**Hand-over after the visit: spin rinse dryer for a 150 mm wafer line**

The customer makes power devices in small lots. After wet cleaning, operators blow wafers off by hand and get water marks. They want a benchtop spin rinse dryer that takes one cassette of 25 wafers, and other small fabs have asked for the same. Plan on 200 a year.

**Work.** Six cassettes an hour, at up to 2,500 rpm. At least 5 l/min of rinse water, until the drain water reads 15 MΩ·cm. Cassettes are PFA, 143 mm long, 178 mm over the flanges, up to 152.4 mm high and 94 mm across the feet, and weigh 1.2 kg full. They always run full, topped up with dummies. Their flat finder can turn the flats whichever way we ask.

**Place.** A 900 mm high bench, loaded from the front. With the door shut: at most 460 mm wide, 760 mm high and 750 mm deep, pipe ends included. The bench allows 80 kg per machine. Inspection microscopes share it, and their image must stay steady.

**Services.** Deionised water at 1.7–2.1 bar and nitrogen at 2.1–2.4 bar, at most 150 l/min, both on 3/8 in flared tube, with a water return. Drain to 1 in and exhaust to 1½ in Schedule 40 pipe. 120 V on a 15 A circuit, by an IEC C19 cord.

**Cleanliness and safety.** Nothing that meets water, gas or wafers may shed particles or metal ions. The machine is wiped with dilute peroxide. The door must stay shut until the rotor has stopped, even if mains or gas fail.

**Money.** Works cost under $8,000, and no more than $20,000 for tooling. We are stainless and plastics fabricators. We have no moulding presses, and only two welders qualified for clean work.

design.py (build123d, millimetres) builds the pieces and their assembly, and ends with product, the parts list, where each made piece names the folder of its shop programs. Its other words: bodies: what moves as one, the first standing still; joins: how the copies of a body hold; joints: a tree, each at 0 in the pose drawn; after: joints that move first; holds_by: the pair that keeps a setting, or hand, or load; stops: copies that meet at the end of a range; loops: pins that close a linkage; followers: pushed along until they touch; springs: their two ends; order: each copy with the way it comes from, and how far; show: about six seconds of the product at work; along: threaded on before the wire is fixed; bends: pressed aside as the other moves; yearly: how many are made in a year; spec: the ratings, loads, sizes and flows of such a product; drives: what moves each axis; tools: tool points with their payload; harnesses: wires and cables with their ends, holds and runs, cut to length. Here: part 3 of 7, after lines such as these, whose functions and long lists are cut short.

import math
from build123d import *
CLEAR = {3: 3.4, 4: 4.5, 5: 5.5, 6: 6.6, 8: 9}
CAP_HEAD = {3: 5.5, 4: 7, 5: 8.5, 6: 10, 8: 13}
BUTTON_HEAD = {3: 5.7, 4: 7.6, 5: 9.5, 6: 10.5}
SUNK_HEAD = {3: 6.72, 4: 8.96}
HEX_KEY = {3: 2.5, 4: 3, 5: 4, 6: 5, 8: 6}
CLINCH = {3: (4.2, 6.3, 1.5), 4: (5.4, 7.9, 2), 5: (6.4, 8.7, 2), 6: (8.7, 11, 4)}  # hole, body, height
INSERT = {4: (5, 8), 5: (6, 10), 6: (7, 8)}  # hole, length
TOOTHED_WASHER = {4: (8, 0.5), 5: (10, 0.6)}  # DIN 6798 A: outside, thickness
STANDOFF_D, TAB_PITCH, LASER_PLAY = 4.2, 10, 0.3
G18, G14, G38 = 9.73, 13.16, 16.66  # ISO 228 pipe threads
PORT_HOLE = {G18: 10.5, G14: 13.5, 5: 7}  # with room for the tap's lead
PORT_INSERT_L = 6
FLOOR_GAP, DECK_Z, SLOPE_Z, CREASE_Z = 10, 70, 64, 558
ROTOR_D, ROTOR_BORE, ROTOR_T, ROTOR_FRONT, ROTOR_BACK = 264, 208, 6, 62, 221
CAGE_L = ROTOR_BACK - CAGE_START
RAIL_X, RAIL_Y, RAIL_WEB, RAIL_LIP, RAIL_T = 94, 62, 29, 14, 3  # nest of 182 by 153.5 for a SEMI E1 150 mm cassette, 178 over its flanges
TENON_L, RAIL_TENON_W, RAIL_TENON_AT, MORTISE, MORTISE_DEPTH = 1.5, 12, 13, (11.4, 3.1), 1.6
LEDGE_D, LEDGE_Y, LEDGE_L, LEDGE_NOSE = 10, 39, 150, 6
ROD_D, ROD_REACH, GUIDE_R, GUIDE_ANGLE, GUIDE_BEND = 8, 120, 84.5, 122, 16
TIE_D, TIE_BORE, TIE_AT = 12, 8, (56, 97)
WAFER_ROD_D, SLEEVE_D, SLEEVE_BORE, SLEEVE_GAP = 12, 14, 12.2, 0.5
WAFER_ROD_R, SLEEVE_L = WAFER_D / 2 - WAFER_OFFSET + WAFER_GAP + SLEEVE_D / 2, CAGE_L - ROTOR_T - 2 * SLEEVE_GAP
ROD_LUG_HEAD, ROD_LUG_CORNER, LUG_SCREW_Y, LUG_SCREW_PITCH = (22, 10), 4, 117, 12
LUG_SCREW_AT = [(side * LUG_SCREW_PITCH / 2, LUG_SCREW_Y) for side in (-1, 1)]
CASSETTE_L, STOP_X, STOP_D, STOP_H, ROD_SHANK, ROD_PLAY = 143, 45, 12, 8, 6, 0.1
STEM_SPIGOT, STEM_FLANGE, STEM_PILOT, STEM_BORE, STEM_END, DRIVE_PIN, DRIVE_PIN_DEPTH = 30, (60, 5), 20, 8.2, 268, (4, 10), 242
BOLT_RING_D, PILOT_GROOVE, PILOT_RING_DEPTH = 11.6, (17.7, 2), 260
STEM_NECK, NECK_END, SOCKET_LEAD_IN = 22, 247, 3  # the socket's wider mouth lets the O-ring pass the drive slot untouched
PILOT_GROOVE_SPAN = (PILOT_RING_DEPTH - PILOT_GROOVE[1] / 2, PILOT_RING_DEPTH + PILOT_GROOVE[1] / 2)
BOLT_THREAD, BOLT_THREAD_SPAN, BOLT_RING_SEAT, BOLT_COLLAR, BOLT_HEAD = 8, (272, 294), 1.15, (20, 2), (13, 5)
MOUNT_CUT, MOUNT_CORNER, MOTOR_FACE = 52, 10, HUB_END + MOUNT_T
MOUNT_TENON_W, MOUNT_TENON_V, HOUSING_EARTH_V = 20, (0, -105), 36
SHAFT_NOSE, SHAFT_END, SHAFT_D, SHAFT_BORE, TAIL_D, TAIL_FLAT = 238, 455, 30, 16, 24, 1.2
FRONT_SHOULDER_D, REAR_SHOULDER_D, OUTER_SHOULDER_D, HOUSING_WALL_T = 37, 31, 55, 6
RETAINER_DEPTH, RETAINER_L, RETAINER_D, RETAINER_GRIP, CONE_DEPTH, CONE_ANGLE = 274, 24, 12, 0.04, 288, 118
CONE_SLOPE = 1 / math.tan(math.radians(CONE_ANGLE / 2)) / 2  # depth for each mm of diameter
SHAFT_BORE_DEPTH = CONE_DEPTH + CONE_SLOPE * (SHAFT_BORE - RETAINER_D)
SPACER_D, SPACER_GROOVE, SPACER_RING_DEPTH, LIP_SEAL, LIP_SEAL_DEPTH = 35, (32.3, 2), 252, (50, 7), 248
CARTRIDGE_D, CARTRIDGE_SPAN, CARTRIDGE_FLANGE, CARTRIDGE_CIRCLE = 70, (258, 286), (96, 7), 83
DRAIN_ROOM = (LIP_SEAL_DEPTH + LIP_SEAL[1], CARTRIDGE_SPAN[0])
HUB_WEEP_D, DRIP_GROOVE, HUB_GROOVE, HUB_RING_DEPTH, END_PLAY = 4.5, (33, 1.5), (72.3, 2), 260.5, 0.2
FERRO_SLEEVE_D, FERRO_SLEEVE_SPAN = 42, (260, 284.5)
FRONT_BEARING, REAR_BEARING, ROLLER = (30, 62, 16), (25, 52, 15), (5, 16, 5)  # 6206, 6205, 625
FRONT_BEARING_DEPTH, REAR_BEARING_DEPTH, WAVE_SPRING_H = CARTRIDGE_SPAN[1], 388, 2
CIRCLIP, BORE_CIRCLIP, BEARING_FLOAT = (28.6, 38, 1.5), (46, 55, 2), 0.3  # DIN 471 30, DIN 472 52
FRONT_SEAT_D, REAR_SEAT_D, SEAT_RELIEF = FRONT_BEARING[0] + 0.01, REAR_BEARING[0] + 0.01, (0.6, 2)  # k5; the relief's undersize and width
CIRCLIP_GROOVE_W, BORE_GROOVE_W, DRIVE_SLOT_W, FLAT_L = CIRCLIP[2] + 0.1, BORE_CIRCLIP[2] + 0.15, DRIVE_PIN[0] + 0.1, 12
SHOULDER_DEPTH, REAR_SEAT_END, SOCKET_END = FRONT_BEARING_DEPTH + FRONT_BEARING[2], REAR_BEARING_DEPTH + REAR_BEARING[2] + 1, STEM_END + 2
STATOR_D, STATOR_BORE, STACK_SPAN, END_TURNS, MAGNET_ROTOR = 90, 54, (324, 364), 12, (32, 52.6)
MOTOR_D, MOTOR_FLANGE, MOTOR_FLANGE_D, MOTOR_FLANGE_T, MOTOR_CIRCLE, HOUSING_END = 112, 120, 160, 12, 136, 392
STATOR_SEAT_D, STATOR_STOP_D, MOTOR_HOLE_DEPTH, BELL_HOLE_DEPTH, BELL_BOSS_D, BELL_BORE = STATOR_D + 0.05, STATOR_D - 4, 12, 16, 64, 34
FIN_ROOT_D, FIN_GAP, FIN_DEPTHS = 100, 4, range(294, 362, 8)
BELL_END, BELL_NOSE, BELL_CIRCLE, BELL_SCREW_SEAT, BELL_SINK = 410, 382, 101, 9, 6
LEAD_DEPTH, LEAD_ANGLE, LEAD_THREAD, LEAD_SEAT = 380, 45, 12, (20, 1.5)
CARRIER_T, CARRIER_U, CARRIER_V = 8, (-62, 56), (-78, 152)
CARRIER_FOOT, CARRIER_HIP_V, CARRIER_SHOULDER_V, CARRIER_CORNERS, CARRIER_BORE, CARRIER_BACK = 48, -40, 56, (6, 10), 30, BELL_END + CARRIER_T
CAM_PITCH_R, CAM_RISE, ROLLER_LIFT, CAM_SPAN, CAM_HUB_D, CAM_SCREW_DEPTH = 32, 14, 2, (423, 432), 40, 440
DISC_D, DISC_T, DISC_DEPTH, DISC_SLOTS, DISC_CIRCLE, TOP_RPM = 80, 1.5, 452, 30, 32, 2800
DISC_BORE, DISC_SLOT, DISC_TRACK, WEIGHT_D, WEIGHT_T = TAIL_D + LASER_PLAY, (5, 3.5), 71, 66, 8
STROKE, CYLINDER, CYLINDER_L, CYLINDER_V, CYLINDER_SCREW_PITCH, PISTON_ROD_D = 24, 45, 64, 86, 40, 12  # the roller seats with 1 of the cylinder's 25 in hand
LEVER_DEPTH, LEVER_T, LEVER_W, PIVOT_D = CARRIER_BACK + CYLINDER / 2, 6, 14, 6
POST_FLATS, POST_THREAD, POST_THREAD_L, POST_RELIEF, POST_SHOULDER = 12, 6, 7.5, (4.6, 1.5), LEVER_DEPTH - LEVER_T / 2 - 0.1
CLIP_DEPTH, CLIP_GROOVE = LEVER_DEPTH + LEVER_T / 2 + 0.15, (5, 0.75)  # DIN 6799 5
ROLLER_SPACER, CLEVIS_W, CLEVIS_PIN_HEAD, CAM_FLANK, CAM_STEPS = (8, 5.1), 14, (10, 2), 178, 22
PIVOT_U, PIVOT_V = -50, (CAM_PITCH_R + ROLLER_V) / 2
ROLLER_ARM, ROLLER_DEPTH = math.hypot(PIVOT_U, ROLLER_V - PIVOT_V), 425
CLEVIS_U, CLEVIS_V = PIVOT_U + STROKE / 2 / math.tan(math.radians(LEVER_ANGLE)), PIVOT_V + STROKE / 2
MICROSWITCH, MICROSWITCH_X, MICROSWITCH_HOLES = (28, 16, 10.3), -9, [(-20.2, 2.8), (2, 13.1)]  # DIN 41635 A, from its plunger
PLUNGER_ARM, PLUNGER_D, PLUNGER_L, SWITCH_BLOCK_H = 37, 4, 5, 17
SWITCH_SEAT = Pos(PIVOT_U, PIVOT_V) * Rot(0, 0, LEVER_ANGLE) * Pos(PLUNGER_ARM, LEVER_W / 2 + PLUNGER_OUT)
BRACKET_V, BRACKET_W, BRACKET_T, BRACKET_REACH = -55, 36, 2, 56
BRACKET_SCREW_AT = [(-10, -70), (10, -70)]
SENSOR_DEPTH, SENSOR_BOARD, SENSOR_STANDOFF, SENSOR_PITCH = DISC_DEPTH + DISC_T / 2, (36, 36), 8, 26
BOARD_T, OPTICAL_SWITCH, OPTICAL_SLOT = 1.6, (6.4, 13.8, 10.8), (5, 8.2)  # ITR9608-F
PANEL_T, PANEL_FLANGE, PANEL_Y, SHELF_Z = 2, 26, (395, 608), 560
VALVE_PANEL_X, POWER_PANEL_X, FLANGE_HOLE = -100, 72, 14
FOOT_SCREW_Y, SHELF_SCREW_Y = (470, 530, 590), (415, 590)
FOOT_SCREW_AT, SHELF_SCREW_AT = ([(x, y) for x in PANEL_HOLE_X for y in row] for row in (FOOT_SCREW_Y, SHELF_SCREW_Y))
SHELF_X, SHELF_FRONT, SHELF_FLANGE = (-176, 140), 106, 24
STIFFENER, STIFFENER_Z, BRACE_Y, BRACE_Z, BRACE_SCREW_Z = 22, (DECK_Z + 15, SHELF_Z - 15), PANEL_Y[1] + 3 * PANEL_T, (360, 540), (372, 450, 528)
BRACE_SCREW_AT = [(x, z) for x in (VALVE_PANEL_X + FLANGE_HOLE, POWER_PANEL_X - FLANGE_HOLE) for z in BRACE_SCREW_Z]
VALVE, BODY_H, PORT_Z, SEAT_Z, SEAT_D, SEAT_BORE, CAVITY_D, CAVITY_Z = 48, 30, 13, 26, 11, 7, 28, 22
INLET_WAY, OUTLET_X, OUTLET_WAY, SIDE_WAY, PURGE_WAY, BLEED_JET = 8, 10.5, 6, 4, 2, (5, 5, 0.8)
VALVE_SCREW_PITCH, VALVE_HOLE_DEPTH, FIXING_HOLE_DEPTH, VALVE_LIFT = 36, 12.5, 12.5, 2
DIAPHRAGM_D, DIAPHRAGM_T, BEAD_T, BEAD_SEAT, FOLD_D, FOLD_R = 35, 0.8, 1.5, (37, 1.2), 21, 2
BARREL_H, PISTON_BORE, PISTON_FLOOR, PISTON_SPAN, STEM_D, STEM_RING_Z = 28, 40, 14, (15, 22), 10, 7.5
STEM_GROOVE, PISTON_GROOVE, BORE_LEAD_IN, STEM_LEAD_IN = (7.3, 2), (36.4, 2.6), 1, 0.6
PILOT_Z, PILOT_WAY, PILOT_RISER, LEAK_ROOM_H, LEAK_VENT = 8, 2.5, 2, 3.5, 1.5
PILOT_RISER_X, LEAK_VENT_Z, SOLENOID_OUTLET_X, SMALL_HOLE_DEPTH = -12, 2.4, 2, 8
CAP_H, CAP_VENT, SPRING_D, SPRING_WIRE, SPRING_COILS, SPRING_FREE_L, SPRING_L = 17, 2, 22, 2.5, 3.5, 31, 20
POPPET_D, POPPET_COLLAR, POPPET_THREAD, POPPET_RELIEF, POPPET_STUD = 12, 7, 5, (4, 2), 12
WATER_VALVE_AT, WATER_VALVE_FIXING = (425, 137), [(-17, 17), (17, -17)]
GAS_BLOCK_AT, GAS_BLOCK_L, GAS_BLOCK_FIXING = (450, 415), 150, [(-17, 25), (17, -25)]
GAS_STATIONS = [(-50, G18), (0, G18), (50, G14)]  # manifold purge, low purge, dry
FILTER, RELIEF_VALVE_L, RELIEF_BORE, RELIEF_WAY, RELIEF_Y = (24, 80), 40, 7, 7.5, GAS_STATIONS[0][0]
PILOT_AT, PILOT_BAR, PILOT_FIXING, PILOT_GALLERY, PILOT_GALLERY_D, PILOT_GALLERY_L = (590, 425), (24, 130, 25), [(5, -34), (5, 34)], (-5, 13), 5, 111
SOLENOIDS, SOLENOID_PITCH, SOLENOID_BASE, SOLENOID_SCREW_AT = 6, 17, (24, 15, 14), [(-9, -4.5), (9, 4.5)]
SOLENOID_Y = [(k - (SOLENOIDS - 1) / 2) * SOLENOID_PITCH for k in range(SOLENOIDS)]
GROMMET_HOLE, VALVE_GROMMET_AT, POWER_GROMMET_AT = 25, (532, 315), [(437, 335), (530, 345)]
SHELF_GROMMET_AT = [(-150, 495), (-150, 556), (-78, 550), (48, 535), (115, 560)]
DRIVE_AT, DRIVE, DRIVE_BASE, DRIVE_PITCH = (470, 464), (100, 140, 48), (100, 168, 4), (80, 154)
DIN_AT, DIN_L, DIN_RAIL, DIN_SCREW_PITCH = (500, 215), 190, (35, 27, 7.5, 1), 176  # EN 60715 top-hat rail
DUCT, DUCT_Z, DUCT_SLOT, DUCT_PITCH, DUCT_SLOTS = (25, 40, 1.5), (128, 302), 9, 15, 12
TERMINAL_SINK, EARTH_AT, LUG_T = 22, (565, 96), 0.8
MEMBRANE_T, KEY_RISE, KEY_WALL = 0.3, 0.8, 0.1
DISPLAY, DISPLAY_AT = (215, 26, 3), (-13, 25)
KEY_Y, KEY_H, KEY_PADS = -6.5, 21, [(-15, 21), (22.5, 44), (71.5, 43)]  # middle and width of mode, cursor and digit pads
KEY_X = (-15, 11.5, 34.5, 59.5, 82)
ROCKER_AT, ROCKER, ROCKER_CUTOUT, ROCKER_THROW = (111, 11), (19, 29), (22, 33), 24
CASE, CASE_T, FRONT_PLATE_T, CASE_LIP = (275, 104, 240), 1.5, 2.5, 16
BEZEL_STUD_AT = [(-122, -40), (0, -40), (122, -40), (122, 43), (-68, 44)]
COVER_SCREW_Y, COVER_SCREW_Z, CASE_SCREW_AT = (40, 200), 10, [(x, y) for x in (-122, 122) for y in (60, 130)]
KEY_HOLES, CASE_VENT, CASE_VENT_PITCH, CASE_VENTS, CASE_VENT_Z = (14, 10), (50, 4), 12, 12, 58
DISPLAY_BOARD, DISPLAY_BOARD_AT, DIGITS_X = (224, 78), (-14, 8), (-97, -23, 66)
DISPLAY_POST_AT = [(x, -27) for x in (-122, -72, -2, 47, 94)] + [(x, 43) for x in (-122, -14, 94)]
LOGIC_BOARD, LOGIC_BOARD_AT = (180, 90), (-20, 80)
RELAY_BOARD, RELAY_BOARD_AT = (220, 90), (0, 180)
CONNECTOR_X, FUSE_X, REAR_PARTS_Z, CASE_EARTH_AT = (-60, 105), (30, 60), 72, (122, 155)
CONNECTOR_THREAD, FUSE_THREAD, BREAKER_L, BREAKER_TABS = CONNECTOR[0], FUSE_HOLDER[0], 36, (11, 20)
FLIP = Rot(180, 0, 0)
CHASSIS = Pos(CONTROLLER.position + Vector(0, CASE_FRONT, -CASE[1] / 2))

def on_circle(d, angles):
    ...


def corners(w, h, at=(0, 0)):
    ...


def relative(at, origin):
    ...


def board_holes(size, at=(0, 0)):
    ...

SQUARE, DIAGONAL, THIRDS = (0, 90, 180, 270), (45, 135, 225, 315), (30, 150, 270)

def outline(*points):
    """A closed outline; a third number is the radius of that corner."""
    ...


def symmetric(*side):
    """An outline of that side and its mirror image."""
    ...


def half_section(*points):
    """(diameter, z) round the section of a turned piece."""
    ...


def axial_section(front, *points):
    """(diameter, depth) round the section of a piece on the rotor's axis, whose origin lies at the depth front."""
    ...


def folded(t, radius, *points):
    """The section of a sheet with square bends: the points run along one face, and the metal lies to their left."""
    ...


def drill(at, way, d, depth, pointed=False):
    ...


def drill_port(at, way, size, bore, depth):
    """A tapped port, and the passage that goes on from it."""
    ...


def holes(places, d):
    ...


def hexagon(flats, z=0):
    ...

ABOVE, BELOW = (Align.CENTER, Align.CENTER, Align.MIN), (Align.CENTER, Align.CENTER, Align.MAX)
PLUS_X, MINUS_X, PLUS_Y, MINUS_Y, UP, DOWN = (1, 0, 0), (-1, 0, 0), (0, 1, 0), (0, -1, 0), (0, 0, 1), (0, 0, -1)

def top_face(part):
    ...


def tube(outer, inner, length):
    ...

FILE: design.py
def make_rotor_stem():
    """Its pilot, trued after welding, enters the motor's shaft, and its pin the shaft's slot. An O-ring behind the slot keeps the bowl's water out of the shaft"""
    back, spigot, pilot, bore, (flange, thick) = ROTOR_BACK + ROTOR_T, STEM_SPIGOT - 0.04, STEM_PILOT - 0.03, STEM_BORE, STEM_FLANGE
    neck, root, (groove_front, groove_back) = STEM_NECK - 0.05, PILOT_GROOVE[0], PILOT_GROOVE_SPAN
    with BuildPart() as part:
        revolve(axial_section(ROTOR_BACK, (BOLT_RING_D, ROTOR_BACK), (spigot, ROTOR_BACK), (spigot, back), (flange, back), (flange, back + thick), (SPACER_D, back + thick, 2), (SPACER_D, SHAFT_NOSE), (neck, SHAFT_NOSE),
                              (neck, NECK_END - 1), (pilot, NECK_END), (pilot, groove_front), (root, groove_front), (root, groove_back), (pilot, groove_back),
                              (pilot, STEM_END - 2), (pilot - 2, STEM_END), (bore, STEM_END), (bore, ROTOR_BACK + BOLT_RING_SEAT), (BOLT_RING_D, ROTOR_BACK + BOLT_RING_SEAT)), Axis.Z)
        drill((0, 0, ROTOR_BACK - DRIVE_PIN_DEPTH), PLUS_Y, DRIVE_PIN[0], STEM_PILOT)
    return part.part


def make_cassette_rail():
    """Two capture the cassette's flanges. Two carry its feet on their lips, with the web on edge against its 900 N at full speed. The origin is on the heel."""
    with BuildPart() as part:
        extrude(folded(RAIL_T, RAIL_T, (0, -RAIL_WEB), (0, 0), (-RAIL_LIP, 0)), CAGE_L / 2, both=True)
        with Locations((-RAIL_T / 2, -RAIL_TENON_AT)):
            Box(RAIL_T, RAIL_TENON_W, CAGE_L + 2 * TENON_L)
    return part.part


def make_ledge():
    """Guides the cassette's side wall under the flange, and stiffens the rail; its nose is the lead-in."""
    with BuildPart() as part:
        revolve(half_section((0, 0), (LEDGE_D, 0), (LEDGE_D, LEDGE_L - LEDGE_NOSE), (4, LEDGE_L), (0, LEDGE_L)), Axis.Z)
        Cylinder(ROD_SHANK / 2, ROTOR_T, align=BELOW)
    return part.part


def make_guide_rod():
    """Lies along the rotor; its front leg turns outward and is welded to the back of the ring."""
    with BuildPart() as part:
        with BuildLine(Plane.XZ):
            FilletPolyline((ROD_REACH - GUIDE_R, 0), (0, 0), (0, ROD_D / 2 - CAGE_L - ROTOR_T), radius=GUIDE_BEND)
        with BuildSketch(Plane.YZ.offset(ROD_REACH - GUIDE_R)):
            Circle(ROD_D / 2)
        sweep()
    return part.part


def make_wafer_rod():
    """Catches the wafers, which are loaded with their flats away from it, while the rotor turns slowly. At full speed its own weight bends it with 100 MPa, against a yield of 170"""
    with BuildPart() as part:
        Cylinder(WAFER_ROD_D / 2, CAGE_L, align=ABOVE)
        Cylinder(ROD_SHANK / 2, CAGE_L + ROTOR_T, align=ABOVE)
    return part.part


def make_rod_lug():
    """The wafer rod's front retainer: slid onto its end after the sleeve, swung behind the ring and screwed to it. The origin lies on the rod"""
    (w, h), arm, reach = ROD_LUG_HEAD, WAFER_ROD_D / 2, LUG_SCREW_Y - WAFER_ROD_R
    with BuildPart() as part:
        with BuildSketch():
            add(symmetric((arm, 0), (arm, reach - h, ROD_LUG_CORNER), (w / 2, reach - h + w / 2 - arm, ROD_LUG_CORNER), (w / 2, reach + h / 2, ROD_LUG_CORNER)))
            Circle(arm)
        extrude(amount=-ROTOR_T)
        Hole((ROD_SHANK + ROD_PLAY) / 2)
        holes([(x, reach) for x, _ in LUG_SCREW_AT], 4)
    return part.part


def make_rod_sleeve():
    """A closed tube, captive on the wafer rod between plate and lug, with room to grow by 1 at 80 C"""
    return tube(SLEEVE_D, SLEEVE_BORE, SLEEVE_L)


def make_tie_rod():
    """With the wafer rod, the pair balances a full cassette. Each end stands in a blind seat and is welded all round, so no liquid gets in"""
    return tube(TIE_D, TIE_BORE, CAGE_L + 2 * TENON_L)


def make_cassette_stop():
    """The tilt of the axis keeps the cassette against these two"""
    with BuildPart() as part:
        revolve(half_section((0, STOP_H), (STOP_D, STOP_H, 2), (STOP_D, 0), (ROD_SHANK, 0), (ROD_SHANK, -ROTOR_T), (0, -ROTOR_T)), Axis.Z)
    return part.part


def make_rotor_bolt():
    """Its collar presses an O-ring into the stem"""
    (start, end), shank, (collar, thick) = BOLT_THREAD_SPAN, BOLT_THREAD - 0.06, BOLT_COLLAR
    with BuildPart() as part:
        revolve(axial_section(ROTOR_BACK, (0, ROTOR_BACK - thick), (collar, ROTOR_BACK - thick), (collar, ROTOR_BACK), (shank, ROTOR_BACK), (shank, start), (BOLT_THREAD, start),
                              (BOLT_THREAD, end - 0.8), (BOLT_THREAD - 1.6, end), (0, end)), Axis.Z)
        extrude(hexagon(BOLT_HEAD[0], thick), BOLT_HEAD[1])
    return part.part


# ---------------------------------------------------------------- Motor
def make_retainer():
    """Pressed into the hollow shaft from the tail; the rotor bolt draws its cone onto the seat."""
    nose, body, end = RETAINER_D + RETAINER_GRIP, SHAFT_BORE - 0.25, RETAINER_DEPTH + RETAINER_L
    with BuildPart() as part:
        revolve(axial_section(RETAINER_DEPTH, (BOLT_THREAD, RETAINER_DEPTH), (nose - 1, RETAINER_DEPTH), (nose, RETAINER_DEPTH + 1.5),
                              *[(d, CONE_DEPTH + CONE_SLOPE * (d - RETAINER_D)) for d in (nose, body)], (body, end), (BOLT_THREAD, end)), Axis.Z)
    return part.part


def drive_slot():
    with BuildSketch(Plane.XZ) as sketch:
        SlotCenterToCenter(2 * (DRIVE_PIN_DEPTH - SHAFT_NOSE + 1), DRIVE_SLOT_W, rotation=90)
    return sketch.sketch


def make_motor_shaft():
    """The rotor's stem enters its socket and is driven by its slot; the cam's screw bears on its flat."""
    tail, groove, magnet_seat, (under, relief) = TAIL_D - 0.03, FRONT_BEARING_DEPTH - CIRCLIP_GROOVE_W, MAGNET_ROTOR[0] - 0.04, SEAT_RELIEF
    nose = [(SHAFT_D - 1, SHAFT_NOSE), (SHAFT_D, SHAFT_NOSE + 1), (SHAFT_D, groove), (CIRCLIP[0], groove), (CIRCLIP[0], FRONT_BEARING_DEPTH), (FRONT_SEAT_D, FRONT_BEARING_DEPTH),
            (FRONT_SEAT_D, SHOULDER_DEPTH - relief), (FRONT_SEAT_D - under, SHOULDER_DEPTH - relief), (FRONT_SEAT_D - under, SHOULDER_DEPTH)]
    middle = [(FRONT_SHOULDER_D, SHOULDER_DEPTH), (FRONT_SHOULDER_D, STACK_SPAN[0]), (magnet_seat, STACK_SPAN[0]), (magnet_seat, STACK_SPAN[1] + 2),
              (REAR_SHOULDER_D, STACK_SPAN[1] + 3), (REAR_SHOULDER_D, REAR_BEARING_DEPTH)]
    rear = [(REAR_SEAT_D - under, REAR_BEARING_DEPTH), (REAR_SEAT_D - under, REAR_BEARING_DEPTH + relief), (REAR_SEAT_D, REAR_BEARING_DEPTH + relief), (REAR_SEAT_D, REAR_SEAT_END),
            (tail, REAR_SEAT_END + 1), (tail, SHAFT_END - 1), (tail - 1, SHAFT_END)]
    bore = [(SHAFT_BORE, SHAFT_END), (SHAFT_BORE, SHAFT_BORE_DEPTH), (RETAINER_D, CONE_DEPTH), (RETAINER_D, SOCKET_END), (STEM_PILOT, SOCKET_END),
            (STEM_PILOT, NECK_END + SOCKET_LEAD_IN), (STEM_NECK, NECK_END), (STEM_NECK, SHAFT_NOSE + 1), (STEM_NECK + 1, SHAFT_NOSE)]
    with BuildPart() as part:
        revolve(axial_section(SHAFT_NOSE, *nose, *middle, *rear, *bore), Axis.Z)
        extrude(drive_slot(), -SHAFT_D, mode=Mode.SUBTRACT)
        with Locations((0, TAIL_D / 2 - TAIL_FLAT, SHAFT_NOSE - CAM_SCREW_DEPTH)):
            Box(TAIL_D, 3, FLAT_L, align=(Align.CENTER, Align.MIN, Align.CENTER), mode=Mode.SUBTRACT)
    return part.part


def make_shaft_spacer():
    """The lip seal's hardened running face, renewed when worn; the groove behind it throws off what creeps along. An O-ring in its bore seals it to the shaft and takes it round."""
    with BuildPart() as part:
        Cylinder(SPACER_D / 2, FERRO_SLEEVE_SPAN[0] - SHAFT_NOSE, align=BELOW)
        chamfer(part.edges().filter_by(GeomType.CIRCLE), 0.8)
        Hole(SHAFT_D / 2 + 0.025)
        with Locations((0, 0, SHAFT_NOSE - SPACER_RING_DEPTH)):
            Cylinder(SPACER_GROOVE[0] / 2, SPACER_GROOVE[1], mode=Mode.SUBTRACT)
        with Locations((0, 0, SHAFT_NOSE - (sum(DRAIN_ROOM) + DRIP_GROOVE[1]) / 2)):
            add(tube(SPACER_D, *DRIP_GROOVE), mode=Mode.SUBTRACT)
    return part.part


def make_motor_housing():
    """The wave spring holds the front bearing against the ferrofluid cartridge; the shoulder stands just clear, so the cartridge's flange always seats. The stator is bonded in."""
    shoulder, wall, lead_way = SHOULDER_DEPTH + END_PLAY, SHOULDER_DEPTH + HOUSING_WALL_T, (*on_circle(2, [LEAD_ANGLE])[0], 0)
    with BuildPart() as part:
        with BuildSketch():
            Rectangle(MOTOR_FLANGE, MOTOR_FLANGE)
            Circle(MOTOR_FLANGE_D / 2, mode=Mode.INTERSECT)
        extrude(amount=-MOTOR_FLANGE_T)
        Cylinder(MOTOR_D / 2, HOUSING_END - MOTOR_FACE, align=BELOW)
        revolve(axial_section(MOTOR_FACE, (0, MOTOR_FACE), (CARTRIDGE_D + 1, MOTOR_FACE), (CARTRIDGE_D, MOTOR_FACE + 1), (CARTRIDGE_D, FRONT_BEARING_DEPTH + 0.5), (FRONT_BEARING[1], FRONT_BEARING_DEPTH + 0.5),
                              (FRONT_BEARING[1], shoulder), (OUTER_SHOULDER_D, shoulder), (OUTER_SHOULDER_D, wall), (STATOR_STOP_D, wall), (STATOR_STOP_D, STACK_SPAN[0]),
                              (STATOR_SEAT_D, STACK_SPAN[0]), (STATOR_SEAT_D, HOUSING_END - 1), (STATOR_D + 1, HOUSING_END), (0, HOUSING_END)), Axis.Z, mode=Mode.SUBTRACT)
        for depth in FIN_DEPTHS:
            revolve(axial_section(MOTOR_FACE, (FIN_ROOT_D, depth), (MOTOR_D, depth), (MOTOR_D, depth + FIN_GAP), (FIN_ROOT_D, depth + FIN_GAP)), Axis.Z, mode=Mode.SUBTRACT)
        holes(on_circle(MOTOR_CIRCLE, DIAGONAL), CLEAR[8])
        for x, y in on_circle(CARTRIDGE_CIRCLE, DIAGONAL):
            drill((x, y, 0), DOWN, 4, MOTOR_HOLE_DEPTH)
        for x, y in on_circle(BELL_CIRCLE, SQUARE):
            drill((x, y, MOTOR_FACE - HOUSING_END), UP, 5, BELL_HOLE_DEPTH)
        for start, d in ((0, LEAD_THREAD), (MOTOR_D - 2 * LEAD_SEAT[1], LEAD_SEAT[0])):
            drill((*on_circle(start, [LEAD_ANGLE])[0], MOTOR_FACE - LEAD_DEPTH), lead_way, d, MOTOR_D)
        drill((MOTOR_FLANGE / 2, HOUSING_EARTH_V, -MOTOR_FLANGE_T / 2), MINUS_X, 5, BELL_HOLE_DEPTH)  # the earth screw's thread and seat stay bare of anodising
    return part.part


def make_end_bell():
    """The rear bearing floats in it against a wave spring."""
    (_, seat, width), groove = REAR_BEARING, BORE_CIRCLIP[1]
    nose, spigot, floor, stop = BELL_NOSE, HOUSING_END - 5, REAR_BEARING_DEPTH + width + WAVE_SPRING_H, REAR_BEARING_DEPTH - BEARING_FLOAT
    with BuildPart() as part:
        revolve(axial_section(HOUSING_END, (seat + 1, nose), (BELL_BOSS_D, nose), (BELL_BOSS_D, spigot), (STATOR_D - 1, spigot), (STATOR_D, spigot + 1), (STATOR_D, HOUSING_END), (MOTOR_D, HOUSING_END),
                              (MOTOR_D, BELL_END), (BELL_BORE, BELL_END), (BELL_BORE, floor), (seat, floor), (seat, stop), (groove, stop), (groove, stop - BORE_GROOVE_W),
                              (seat, stop - BORE_GROOVE_W), (seat, nose + 1)), Axis.Z)
        with Locations(*[Pos(x, y, HOUSING_END - BELL_END) * FLIP for x, y in on_circle(BELL_CIRCLE, SQUARE)]):
            CounterBoreHole(CLEAR[5] / 2, BELL_SCREW_SEAT / 2, BELL_SINK)
        for x, y in on_circle(BELL_CIRCLE, DIAGONAL):
            drill((x, y, HOUSING_END - BELL_END), UP, 5, MOTOR_HOLE_DEPTH)
    return part.part


# ---------------------------------------------------------------- Positioner and speed sensor
MICROSWITCH_SCREW_AT = [tuple((SWITCH_SEAT * Pos(at)).position)[:2] for at in MICROSWITCH_HOLES]
CYLINDER_SCREW_AT = [(CLEVIS_U, CYLINDER_V + (CYLINDER_L + side * CYLINDER_SCREW_PITCH) / 2) for side in (-1, 1)]


def make_positioner_plate():
    (left, right), (low, high), (tight, easy) = CARRIER_U, CARRIER_V, CARRIER_CORNERS
    with BuildPart() as part:
        extrude(outline((-CARRIER_FOOT / 2, low, tight), (CARRIER_FOOT / 2, low, tight), (right, CARRIER_HIP_V, easy), (right, high, tight), (0, high, tight),
                        (left, CARRIER_SHOULDER_V, easy), (left, CARRIER_HIP_V, easy)), -CARRIER_T)
        Hole(CARRIER_BORE / 2)
        holes(on_circle(BELL_CIRCLE, DIAGONAL) + CYLINDER_SCREW_AT, CLEAR[5])
        holes([(PIVOT_U, PIVOT_V)], POST_THREAD)
        holes(BRACKET_SCREW_AT, 4)
        holes(MICROSWITCH_SCREW_AT, 3)
    return part.part


def cam_flank(angle):
    """Where the roller touches when its centre stands at that angle from the notch, on a spiral of even rise."""
    turn, rate = math.radians(angle), CAM_RISE / math.pi
    reach = CAM_PITCH_R + rate * turn
    normal = turn - math.atan2(rate, reach)
    return reach * math.sin(turn) - ROLLER[1] / 2 * math.sin(normal), reach * math.cos(turn) - ROLLER[1] / 2 * math.cos(normal)

def make_cam():
    """A heart: the roller runs down into the notch with 0.9 N m, and the rotor stands upright. Within a degree of the tip it stalls, and the controller turns it on."""
    flank = [cam_flank(CAM_FLANK * k / CAM_STEPS) for k in range(CAM_STEPS + 1)]
    with BuildPart() as part:
        with BuildSketch():
            with BuildLine():
                right = Spline(*flank)
                left = Spline(*[(-x, y) for x, y in flank])
                ThreePointArc(right @ 0, (0, CAM_PITCH_R - ROLLER[1] / 2), left @ 0)
                TangentArc(right @ 1, left @ 1, tangent=right % 1)
            make_face()
        extrude(amount=CAM_SPAN[0] - CAM_SPAN[1])
        Cylinder(CAM_HUB_D / 2, DISC_DEPTH - CAM_SPAN[0], align=BELOW)
        Hole(TAIL_D / 2)
        drill((0, 0, CAM_SPAN[0] - CAM_SCREW_DEPTH), PLUS_Y, 6, CAM_HUB_D)
        for x, y in on_circle(DISC_CIRCLE, THIRDS):
            drill((x, y, CAM_SPAN[0] - DISC_DEPTH), UP, 3, SMALL_HOLE_DEPTH)
    return part.part


def make_speed_disc():
    with BuildPart() as part:
        with BuildSketch():
            Circle(DISC_D / 2)
            Circle(DISC_BORE / 2, mode=Mode.SUBTRACT)
            with PolarLocations(DISC_TRACK / 2, DISC_SLOTS):
                Rectangle(*DISC_SLOT, mode=Mode.SUBTRACT)
        extrude(amount=-DISC_T)
        holes(on_circle(DISC_CIRCLE, THIRDS), CLEAR[3])
    return part.part


def make_counterweight():
    """Offsets the 1.2 kg mm of the cam's lobe, which would shake the tail with 110 N at full speed."""
    with BuildPart() as part:
        with BuildSketch():
            Circle(WEIGHT_D / 2)
            Rectangle(WEIGHT_D, WEIGHT_D, align=(Align.CENTER, Align.MAX), mode=Mode.SUBTRACT)
            Circle(CAM_HUB_D / 2)
        extrude(amount=-WEIGHT_T)
        Hole(DISC_BORE / 2)
        holes(on_circle(DISC_CIRCLE, THIRDS), CLEAR[3])
    return part.part


def make_lever():
    """The origin is the pivot; the clevis pin runs in the slot at the far end."""
    reach = CLEVIS_U - PIVOT_U + 0.5
    with BuildPart() as part:
        with BuildSketch():
            with Locations(((reach + 1) / 2, 0)):
                SlotCenterToCenter(reach + 1, LEVER_W)
            with Locations((reach, 0)):
                SlotCenterToCenter(2, PIVOT_D + 0.1, mode=Mode.SUBTRACT)
        extrude(amount=LEVER_T / 2, both=True)
        Hole(PIVOT_D / 2)
        holes([(ROLLER_ARM, 0)], 5)
    return part.part


def make_pivot_post():
    journal, tip, (neck, relief), (root, width) = PIVOT_D - 0.05, CARRIER_BACK - POST_THREAD_L, POST_RELIEF, CLIP_GROOVE
    with BuildPart() as part:
        revolve(axial_section(CARRIER_BACK, (0, tip), (POST_THREAD - 1.2, tip), (POST_THREAD, tip + 0.6), (POST_THREAD, CARRIER_BACK - relief), (neck, CARRIER_BACK - relief), (neck, POST_SHOULDER),
                              (journal, POST_SHOULDER), (journal, CLIP_DEPTH), (root, CLIP_DEPTH), (root, CLIP_DEPTH + width), (journal, CLIP_DEPTH + width), (journal, CLIP_DEPTH + 2.5),
                              (journal - 1, CLIP_DEPTH + 3), (0, CLIP_DEPTH + 3)), Axis.Z)
        extrude(hexagon(POST_FLATS), CARRIER_BACK - POST_SHOULDER)
    return part.part


def make_roller_spacer():
    return tube(*ROLLER_SPACER, LEVER_DEPTH - LEVER_T / 2 - ROLLER_DEPTH - ROLLER[2])


def make_switch_block():
    """Brings the microswitch into the lever's plane."""
    with BuildPart() as part:
        with Locations((MICROSWITCH_X, MICROSWITCH[1] / 2)):
            Box(*MICROSWITCH[:2], SWITCH_BLOCK_H, align=BELOW)
        holes(MICROSWITCH_HOLES, CLEAR[3])
    return part.part


def make_sensor_bracket():
    with BuildPart() as part:
        extrude(Plane.YZ * folded(BRACKET_T, BRACKET_T, (BRACKET_V + BRACKET_T, -BRACKET_REACH), (BRACKET_V + BRACKET_T, 0), (CARRIER_V[0], 0)), BRACKET_W / 2, both=True)
        holes(BRACKET_SCREW_AT, CLEAR[4])
        for side in (-1, 1):
            drill((side * SENSOR_PITCH / 2, BRACKET_V, CARRIER_BACK - SENSOR_DEPTH), PLUS_Y, STANDOFF_D, BRACKET_T)
    return part.part


def board(size, places):
    with BuildPart() as part:
        with BuildSketch():
            RectangleRounded(*size, 2)
        extrude(amount=BOARD_T)
        holes(places, 3.2)
    return part.part


def make_sensor_board():
    """Carries the slotted optical switch that reads the speed disc."""
    return board(SENSOR_BOARD, [(side * SENSOR_PITCH / 2, 0) for side in (-1, 1)])


# ---------------------------------------------------------------- Valves
def valve_seat(y, port):
    """The medium rises through the seat, and leaves the ring room by the port in front."""
    recess, ledge = BEAD_SEAT[0], BODY_H - BEAD_SEAT[1]
    with Locations((0, y)):
        add(Solid.revolve(half_section((0, BODY_H), (recess, BODY_H), (recess, ledge), (CAVITY_D, ledge), (CAVITY_D, CAVITY_Z), (SEAT_D, CAVITY_Z),
                                       (SEAT_D, SEAT_Z), (SEAT_BORE, SEAT_Z), (SEAT_BORE, PORT_Z), (0, PORT_Z)).face(), 360, Axis.Z), mode=Mode.SUBTRACT)
    drill((OUTLET_X, y, CAVITY_Z), DOWN, OUTLET_WAY, CAVITY_Z - PORT_Z)
    drill_port((VALVE / 2, y, PORT_Z), MINUS_X, port, SEAT_BORE, VALVE / 2 - OUTLET_X + 3.2)
    for x, across in corners(VALVE_SCREW_PITCH, VALVE_SCREW_PITCH, (0, y)):
        drill((x, across, BODY_H), DOWN, 4, VALVE_HOLE_DEPTH)


def make_water_valve_body():
    """A jet bleeds to the return and keeps idle water moving; purge gas joins after the seat, by a narrow way that holds it under 150 l/min."""
    with BuildPart() as part:
        Box(VALVE, VALVE, BODY_H, align=ABOVE)
        valve_seat(0, G14)
        drill_port((-VALVE / 2, 0, PORT_Z), PLUS_X, G14, INLET_WAY, VALVE / 2 + 3.6)
        drill_port((0, -VALVE / 2, PORT_Z), PLUS_Y, G14, BLEED_JET[0], VALVE / 2)
        drill_port((OUTLET_X, VALVE / 2, PORT_Z), MINUS_Y, G18, PURGE_WAY, VALVE / 2)
        for x, y in WATER_VALVE_FIXING:
            drill((x, y, 0), UP, 5, FIXING_HOLE_DEPTH)
    return part.part


def make_gas_valve_block():
    """One gallery, guarded by the relief valve, feeds three seats and the pilot line; the heater's switch feels the gas after the dry valve."""
    dry_y, _ = GAS_STATIONS[-1]
    with BuildPart() as part:
        Box(VALVE, GAS_BLOCK_L, BODY_H, align=ABOVE)
        for y, port in GAS_STATIONS:
            valve_seat(y, port)
        drill_port((0, -GAS_BLOCK_L / 2, PORT_Z), PLUS_Y, G14, INLET_WAY, GAS_BLOCK_L)
        drill((0, GAS_BLOCK_L / 2, PORT_Z), MINUS_Y, G18, PORT_HOLE[G18])
        drill_port((-VALVE / 2, dry_y, PORT_Z), PLUS_X, G18, SIDE_WAY, VALVE / 2 - OUTLET_X)
        drill((-OUTLET_X, dry_y, CAVITY_Z), DOWN, OUTLET_WAY, CAVITY_Z - PORT_Z + 3)
        drill_port((-VALVE / 2, RELIEF_Y, PORT_Z), PLUS_X, G14, RELIEF_WAY, VALVE / 2)
        for x, y in GAS_BLOCK_FIXING:
            drill((x, y, 0), UP, 5, FIXING_HOLE_DEPTH)
    return part.part


def make_diaphragm():
    """Keeps the medium from the piston. Its fold rolls as the valve lifts; rim and hub are squeezed by a fifth. The origin is in its middle plane."""
    with BuildPart() as part:
        with BuildSketch(Plane.XZ):
            with Locations((FOLD_D / 2, 0)):
                Circle(FOLD_R + DIAPHRAGM_T / 2)
                Rectangle(4 * FOLD_R, 2 * FOLD_R, align=(Align.CENTER, Align.MAX), mode=Mode.SUBTRACT)
            for inner, outer, t in ((POPPET_COLLAR, STEM_D, BEAD_T), (STEM_D, CAVITY_D, DIAPHRAGM_T), (CAVITY_D, DIAPHRAGM_D, BEAD_T)):
                with Locations(((inner + outer) / 4, 0)):
                    Rectangle((outer - inner) / 2, t)
            with Locations((FOLD_D / 2, -FOLD_R)):
                SlotCenterToCenter(2 * FOLD_R, 2 * FOLD_R - DIAPHRAGM_T, rotation=90, mode=Mode.SUBTRACT)
        revolve(axis=Axis.Z)
    return part.part


def make_poppet():
    """The origin is on the collar that meets the piston and sets the squeeze of the diaphragm's hub. Neck and collar bear under 8 MPa, a fifth of what PCTFE yields at."""
    face, shoulder, (neck, relief) = SEAT_Z - BODY_H, -BEAD_SEAT[1], POPPET_RELIEF
    with BuildPart() as part:
        revolve(half_section((0, face), (POPPET_D, face), (POPPET_D, shoulder, 1), (POPPET_COLLAR, shoulder), (POPPET_COLLAR, 0), (neck, 0), (neck, relief), (POPPET_THREAD, relief),
                             (POPPET_THREAD, POPPET_STUD - 0.5), (POPPET_THREAD - 1, POPPET_STUD), (0, POPPET_STUD)), Axis.Z)
    return part.part


def make_valve_piston():
    """Pilot gas at 2.1 bar lifts it with 247 N, against 171 N of the spring and 25 N of its seals, which are squeezed by a tenth and run in PFPE grease."""
    def groove(d, z, root, width):
        return (d, z - width / 2), (root, z - width / 2), (root, z + width / 2), (d, z + width / 2)

    (low, high), stem, crown = PISTON_SPAN, STEM_D - 0.1, PISTON_BORE - 0.2
    with BuildPart() as part:
        revolve(half_section((0, 0), (stem - 1, 0), (stem, 0.5), *groove(stem, STEM_RING_Z, *STEM_GROOVE), (stem, low), (crown, low),
                             *groove(crown, (low + high) / 2, *PISTON_GROOVE), (crown, high), (0, high)), Axis.Z)
        drill((0, 0, 0), UP, POPPET_THREAD, POPPET_STUD + 3)
    return part.part


def actuator_block(height):
    with BuildPart() as part:
        with BuildSketch():
            RectangleRounded(VALVE, VALVE, 5)
        extrude(amount=height)
        holes(corners(VALVE_SCREW_PITCH, VALVE_SCREW_PITCH), CLEAR[4])
    return part.part


def make_valve_cylinder():
    """The room over the diaphragm is vented, so a leak shows and never reaches the pilot gas."""
    with BuildPart() as part:
        add(actuator_block(BARREL_H))
        revolve(half_section((0, 0), (CAVITY_D, 0), (CAVITY_D, LEAK_ROOM_H), (STEM_D, LEAK_ROOM_H), (STEM_D, PISTON_FLOOR - STEM_LEAD_IN), (STEM_D + 2 * STEM_LEAD_IN, PISTON_FLOOR),
                             (PISTON_BORE, PISTON_FLOOR), (PISTON_BORE, BARREL_H - BORE_LEAD_IN), (PISTON_BORE + 2 * BORE_LEAD_IN, BARREL_H), (0, BARREL_H)), Axis.Z, mode=Mode.SUBTRACT)
        for d, depth in ((INSERT[5][0], PORT_INSERT_L + 1), (PILOT_WAY, VALVE / 2 + PILOT_RISER_X + 1.5)):
            drill((-VALVE / 2, 0, PILOT_Z), PLUS_X, d, depth)
        drill((PILOT_RISER_X, 0, PISTON_FLOOR), DOWN, PILOT_RISER, PISTON_FLOOR - PILOT_Z)
        drill((VALVE / 2, 0, LEAK_VENT_Z), MINUS_X, LEAK_VENT, (VALVE - CAVITY_D) / 2 + 1)
    return part.part


def make_valve_cap():
    """Seats the spring, and stops the piston after its lift."""
    stop, seat = PISTON_SPAN[1] + VALVE_LIFT - BARREL_H, PISTON_SPAN[1] + SPRING_L - BARREL_H
    with BuildPart() as part:
        add(actuator_block(CAP_H))
        Cylinder(PISTON_BORE / 2 - 0.05, -stop, align=BELOW)
        drill((0, 0, stop), UP, SPRING_D + 1, seat - stop)
        Hole(CAP_VENT / 2)
    return part.part


def make_valve_spring():
    """Shuts the valve with 145 N, against 83 N of the medium on the diaphragm and 25 N of the seals."""
    return tube(SPRING_D, SPRING_D - 2 * SPRING_WIRE, SPRING_L)


def make_pilot_manifold():
    """Each solenoid takes gas from the gallery by one riser, and gives it to its outlet by the other. The lowest serves the door seal, through the regulator in the end."""
    (w, length, h), (x, z) = PILOT_BAR, PILOT_GALLERY
    with BuildPart() as part:
        Box(*PILOT_BAR, align=ABOVE)
        drill_port((x, length / 2, z), MINUS_Y, G18, PILOT_GALLERY_D, PILOT_GALLERY_L)
        drill_port((SOLENOID_OUTLET_X, -length / 2, z), PLUS_Y, G18, PILOT_WAY, length / 2 + SOLENOID_Y[0] + 1.5)
        for y in SOLENOID_Y:
            drill((x, y, h), DOWN, PILOT_RISER, h - z)
            drill((SOLENOID_OUTLET_X, y, h), DOWN, PILOT_RISER, h - PILOT_Z)
            for across, along in SOLENOID_SCREW_AT:
                drill((across, y + along, h), DOWN, 3, SMALL_HOLE_DEPTH)
        for y in SOLENOID_Y[1:]:
            drill_port((w / 2, y, PILOT_Z), MINUS_X, 5, PILOT_WAY, w / 2 - 0.5)
        for across, along in PILOT_FIXING:
            drill((across, along, 0), UP, 5, FIXING_HOLE_DEPTH)
    return part.part


# ---------------------------------------------------------------- Side panels and shelf
# Places on the side panels are the cabinet's y and z.
VALVE_FIXING_AT = [(at[0] - x, at[1] + y) for at, fixing in ((WATER_VALVE_AT, WATER_VALVE_FIXING), (GAS_BLOCK_AT, GAS_BLOCK_FIXING), (PILOT_AT, PILOT_FIXING)) for x, y in fixing]
DRIVE_SCREW_AT = corners(*DRIVE_PITCH, DRIVE_AT)
RAIL_SCREW_AT = [(DIN_AT[0] + side * DIN_SCREW_PITCH / 2, DIN_AT[1]) for side in (-1, 1)]
DUCT_SCREW_AT = [(y, z) for z in DUCT_Z for y, _ in RAIL_SCREW_AT]


def side_panel(side):
    """A channel on edge with its flanges outward, and a stiffener turned inward along its rear edge: side is -1 on the left, 1 on the right."""
    back, tip = -side * PANEL_T, side * (PANEL_FLANGE - PANEL_T)
    path = [(tip, SHELF_Z), (back, SHELF_Z), (back, DECK_Z), (tip, DECK_Z)]
    stiffener = [(0, PANEL_Y[1]), (0, BRACE_Y), (-side * STIFFENER, BRACE_Y)]
    with BuildPart() as part:
        extrude(Plane.XZ.offset(-PANEL_Y[1]) * folded(PANEL_T, PANEL_T, *path[::side]), PANEL_Y[1] - PANEL_Y[0])
        extrude(Plane.XY.offset(STIFFENER_Z[0]) * folded(PANEL_T, PANEL_T, *stiffener[::side]), STIFFENER_Z[1] - STIFFENER_Z[0])
        for z in BRACE_SCREW_Z:
            drill((-side * FLANGE_HOLE, BRACE_Y, z), MINUS_Y, CLINCH[4][0], PANEL_T)
        for y in FOOT_SCREW_Y:
            drill((side * FLANGE_HOLE, y, DECK_Z), UP, CLEAR[6], PANEL_T)
        for y in SHELF_SCREW_Y:
            drill((side * FLANGE_HOLE, y, SHELF_Z), DOWN, CLINCH[4][0], PANEL_T)
    return part.part


def make_valve_panel():
    with BuildPart() as part:
        add(side_panel(-1))
        for y, z in VALVE_FIXING_AT:
            drill((0, y, z), PLUS_X, CLEAR[5], PANEL_T)
        drill((0, *VALVE_GROMMET_AT), PLUS_X, GROMMET_HOLE, PANEL_T)
    return part.part


def make_power_panel():
    with BuildPart() as part:
        add(side_panel(1))
        for y, z in DRIVE_SCREW_AT + RAIL_SCREW_AT + DUCT_SCREW_AT:
            drill((0, y, z), MINUS_X, CLINCH[4][0], PANEL_T)
        for y, z in POWER_GROMMET_AT:
            drill((0, y, z), MINUS_X, GROMMET_HOLE, PANEL_T)
        drill((0, *EARTH_AT), MINUS_X, 5, PANEL_T)
    return part.part


def make_brace():
    """Screwed across both stiffeners, it keeps the panels from swaying; the drain lid comes out under it."""
    with BuildPart() as part:
        with BuildSketch(), Locations(((VALVE_PANEL_X + POWER_PANEL_X) / 2, sum(BRACE_Z) / 2)):
            RectangleRounded(POWER_PANEL_X - VALVE_PANEL_X, BRACE_Z[1] - BRACE_Z[0], 4)
        extrude(amount=-PANEL_T)
        holes(BRACE_SCREW_AT, CLEAR[4])
    return part.part


def make_shelf():
    """Ties the side panels together and holds the controller behind the fascia."""
    left, right = SHELF_X
    with BuildPart() as part:
        extrude(Plane.XZ.offset(-PANEL_Y[1]) * folded(PANEL_T, PANEL_T, (right, -SHELF_FLANGE), (right, 0), (left, 0), (left, -SHELF_FLANGE)), PANEL_Y[1] - SHELF_FRONT)
        holes(SHELF_SCREW_AT + [(CHASSIS.position.X + x, CHASSIS.position.Y + y) for x, y in CASE_SCREW_AT], CLEAR[4])
        holes(SHELF_GROMMET_AT, GROMMET_HOLE)
    return part.part


# ---------------------------------------------------------------- Controller
def face_openings(lap, slack):
    """The display window, narrower by lap all round, and the rocker's cut-out, higher by slack where its catches only pass."""
    with BuildSketch() as sketch:
        with Locations(DISPLAY_AT):
            RectangleRounded(DISPLAY[0] - 2 * lap, DISPLAY[1] - 2 * lap, DISPLAY[2])
        with Locations(ROCKER_AT):
            RectangleRounded(ROCKER_CUTOUT[0], ROCKER_CUTOUT[1] + slack, 2)
    return sketch.sketch


def key_pads(wall):
    with BuildPart() as part:
        with BuildSketch():
            for x, w in KEY_PADS:
                with Locations((x, KEY_Y)):
                    RectangleRounded(w - 2 * wall, KEY_H - 2 * wall, 4 - wall)
        extrude(amount=KEY_RISE, taper=45)
    return part.part


def make_membrane():
    """Its embossed pads stand 0.3 over the five switches of the display board."""
    with BuildPart() as part:
        Box(CASE[0] - 2, CASE[1] - 4, MEMBRANE_T, align=BELOW)
        extrude(face_openings(0, 2), -MEMBRANE_T, mode=Mode.SUBTRACT)
        add(key_pads(0))
        add(Pos(0, 0, -MEMBRANE_T) * key_pads(KEY_WALL), mode=Mode.SUBTRACT)
    return part.part


def make_bezel():
    """Backs the membrane and frames the display filter"""
    with BuildPart() as part:
        Box(CASE[0], CASE[1] - 2, FRONT_PLATE_T, align=BELOW)
        extrude(face_openings(-1.2, 2), -FRONT_PLATE_T, mode=Mode.SUBTRACT)
        holes([(x, KEY_Y) for x in KEY_X], KEY_HOLES[0])
        holes(BEZEL_STUD_AT, 3)
    return part.part


def make_display_filter():
    with BuildPart() as part:
        with BuildSketch():
            RectangleRounded(DISPLAY[0] + 2, DISPLAY[1] + 2, DISPLAY[2])
        extrude(amount=-FRONT_PLATE_T)
    return part.part


def make_controller_chassis():
    """Floor, front and rear wall, and a lip each side for the cover"""
    (w, h, d), lip = CASE, CASE[0] / 2 - CASE_T
    front = Plane.XZ.shift_origin((0, 0, h / 2))
    with BuildPart() as part:
        extrude(Plane.YZ * folded(CASE_T, CASE_T, (0, h - CASE_T), (0, 0), (d, 0), (d, h - CASE_T)), lip - 2 * CASE_T, both=True)
        extrude(Plane.XZ.offset(8 - d) * folded(CASE_T, CASE_T, (-lip, CASE_LIP), (-lip, 0), (lip, 0), (lip, CASE_LIP)), d - 16)
        extrude(front * face_openings(1, 0), -CASE_T, mode=Mode.SUBTRACT)
        for places, size in (([(x, KEY_Y) for x in KEY_X], KEY_HOLES[1]), (BEZEL_STUD_AT, CLEAR[3]), (DISPLAY_POST_AT, STANDOFF_D)):
            for x, z in places:
                drill((x, 0, h / 2 + z), PLUS_Y, size, CASE_T)
        for x, size in [(x, CONNECTOR_THREAD) for x in CONNECTOR_X] + [(x, FUSE_THREAD) for x in FUSE_X]:
            drill((x, d, REAR_PARTS_Z), MINUS_Y, size + LASER_PLAY, CASE_T)
        holes([CASE_EARTH_AT], 4)
        holes(board_holes(LOGIC_BOARD, LOGIC_BOARD_AT) + board_holes(RELAY_BOARD, RELAY_BOARD_AT), STANDOFF_D)
        holes(CASE_SCREW_AT, CLINCH[4][0])
        for y in COVER_SCREW_Y:
            drill((-w / 2, y, COVER_SCREW_Z), PLUS_X, CLINCH[3][0], w)
    return part.part


def make_controller_cover():
    """Top and sides in one sheet, with a row of vents"""
    w, h, d = CASE
    with BuildPart() as part:
        extrude(Plane.XZ.offset(-d) * folded(CASE_T, CASE_T, (w / 2, 2), (w / 2, h), (-w / 2, h), (-w / 2, 2)), d - 0.3)
        for y in COVER_SCREW_Y:
            drill((-w / 2, y, COVER_SCREW_Z), PLUS_X, CLEAR[3], w)
        with BuildSketch(Plane.YZ), Locations((d / 2, CASE_VENT_Z)), GridLocations(CASE_VENT_PITCH, 0, CASE_VENTS, 1):
            SlotOverall(*CASE_VENT, rotation=90)
        extrude(amount=w, both=True, mode=Mode.SUBTRACT)
    return part.part


def make_display_board():
    """Digits for step, time or resistivity and speed, and five key switches"""
    return board(DISPLAY_BOARD, [relative(at, DISPLAY_BOARD_AT) for at in DISPLAY_POST_AT])


def make_logic_board():
    """Processor, recipe memory, inputs and the resistivity cell's AC divider"""
    return board(LOGIC_BOARD, board_holes(LOGIC_BOARD))


def make_relay_board():
    """5 V supply, solenoid drivers and heater relays"""
    return board(RELAY_BOARD, board_holes(RELAY_BOARD))


# ---------------------------------------------------------------- Standard parts
def shank(d, length):
    tip = min(0.12 * d, 0.6)
    return (d, 0), (d, tip - length), (d - 2 * tip, -length), (0, -length)


def make_cap_screw(d, length):
    """ISO 4762"""
    with BuildPart() as part:
        revolve(half_section((0, d), (0.9 * CAP_HEAD[d], d), (CAP_HEAD[d], 0.9 * d), (CAP_HEAD[d], 0), *shank(d, length)), Axis.Z)
        extrude(hexagon(HEX_KEY[d], d), -0.55 * d, mode=Mode.SUBTRACT)
    return part.part


def make_button_screw(d, length):
    """ISO 7380"""
    across, high = BUTTON_HEAD[d], 0.55 * d
    with BuildPart() as part:
        revolve(half_section((0, high), (0.6 * across, high, 0.2 * d), (across, 0.25 * high, 0.1 * d), (across, 0), *shank(d, length)), Axis.Z)
        extrude(hexagon(0.62 * d, high), -0.33 * d, mode=Mode.SUBTRACT)
    return part.part


def make_sunk_screw(d, length):
    """ISO 10642"""
    with BuildPart() as part:
        revolve(half_section((0, 0), (SUNK_HEAD[d], 0), (d, (d - SUNK_HEAD[d]) / 2), *shank(d, length)[1:]), Axis.Z)
        extrude(hexagon(2 * d / 3), -0.37 * d, mode=Mode.SUBTRACT)
    return part.part


def make_set_screw(d, length):
    """ISO 4026"""
    with BuildPart() as part:
        revolve(half_section((0, 0), *shank(d, length)), Axis.Z)
        extrude(hexagon(d / 2), -2, mode=Mode.SUBTRACT)
    return part.part


def make_nut(d, flats, high):
    with BuildPart() as part:
        extrude(hexagon(flats), high)
        edge = min(0.06 * flats, high / 4)
        revolve(half_section((d, 0), (flats - 0.1, 0), (1.2 * flats, edge), (1.2 * flats, high - edge), (flats - 0.1, high), (d, high)), Axis.Z, mode=Mode.INTERSECT)
    return part.part


def make_toothed_washer(d):
    outside, thick = TOOTHED_WASHER[d]
    with BuildPart() as part:
        add(tube(outside, d + 0.3, thick))
        with PolarLocations(outside / 2, 11):
            Box(0.25 * outside, 0.4, thick, align=ABOVE, mode=Mode.SUBTRACT)
    return part.part


def make_clinch_nut(d):
    hole, body, high = CLINCH[d]
    with BuildPart() as part:
        revolve(half_section((d, -0.9), (hole, -0.9), (hole, 0), (body, 0), (body, high), (d, high)), Axis.Z)
    return part.part


def make_insert(d, length=None):
    with BuildPart() as part:
        Cylinder(INSERT[d][0] / 2, length or INSERT[d][1], align=BELOW)
        Hole(d / 2)
    return part.part


def make_stud(d, length):
    with BuildPart() as part:
        Cylinder(d / 2, length, align=ABOVE)
        chamfer(top_face(part).edges(), 0.1 * d)
    return part.part


def make_o_ring(bore, cord):
    with BuildPart() as part:
        Torus((bore + cord) / 2, cord / 2)
    return part.part


def make_inner_ring(bore, outside, width):
    return tube(bore + 0.32 * (outside - bore), bore, width)


def make_outer_ring(bore, outside, width):
    """With the balls and shields."""
    return tube(outside, bore + 0.32 * (outside - bore) + 0.2, width)


def make_circlip(groove, outside, thick, gap):
    with BuildPart() as part:
        add(tube(outside, groove, thick))
        Box(outside, gap, thick, align=(Align.MIN, Align.CENTER, Align.MIN), mode=Mode.SUBTRACT)
    return part.part


def make_gland(d, flats, high):
    with BuildPart() as part:
        revolve(half_section((0, high), (0.8 * flats, high), (1.12 * flats, 0.75 * high), (1.12 * flats, 5.5), (0.8 * flats, 5.5), (0.8 * flats, 1), *shank(d, 8)), Axis.Z)
        extrude(hexagon(flats), 3.5)
        Hole(d / 4)
    return part.part
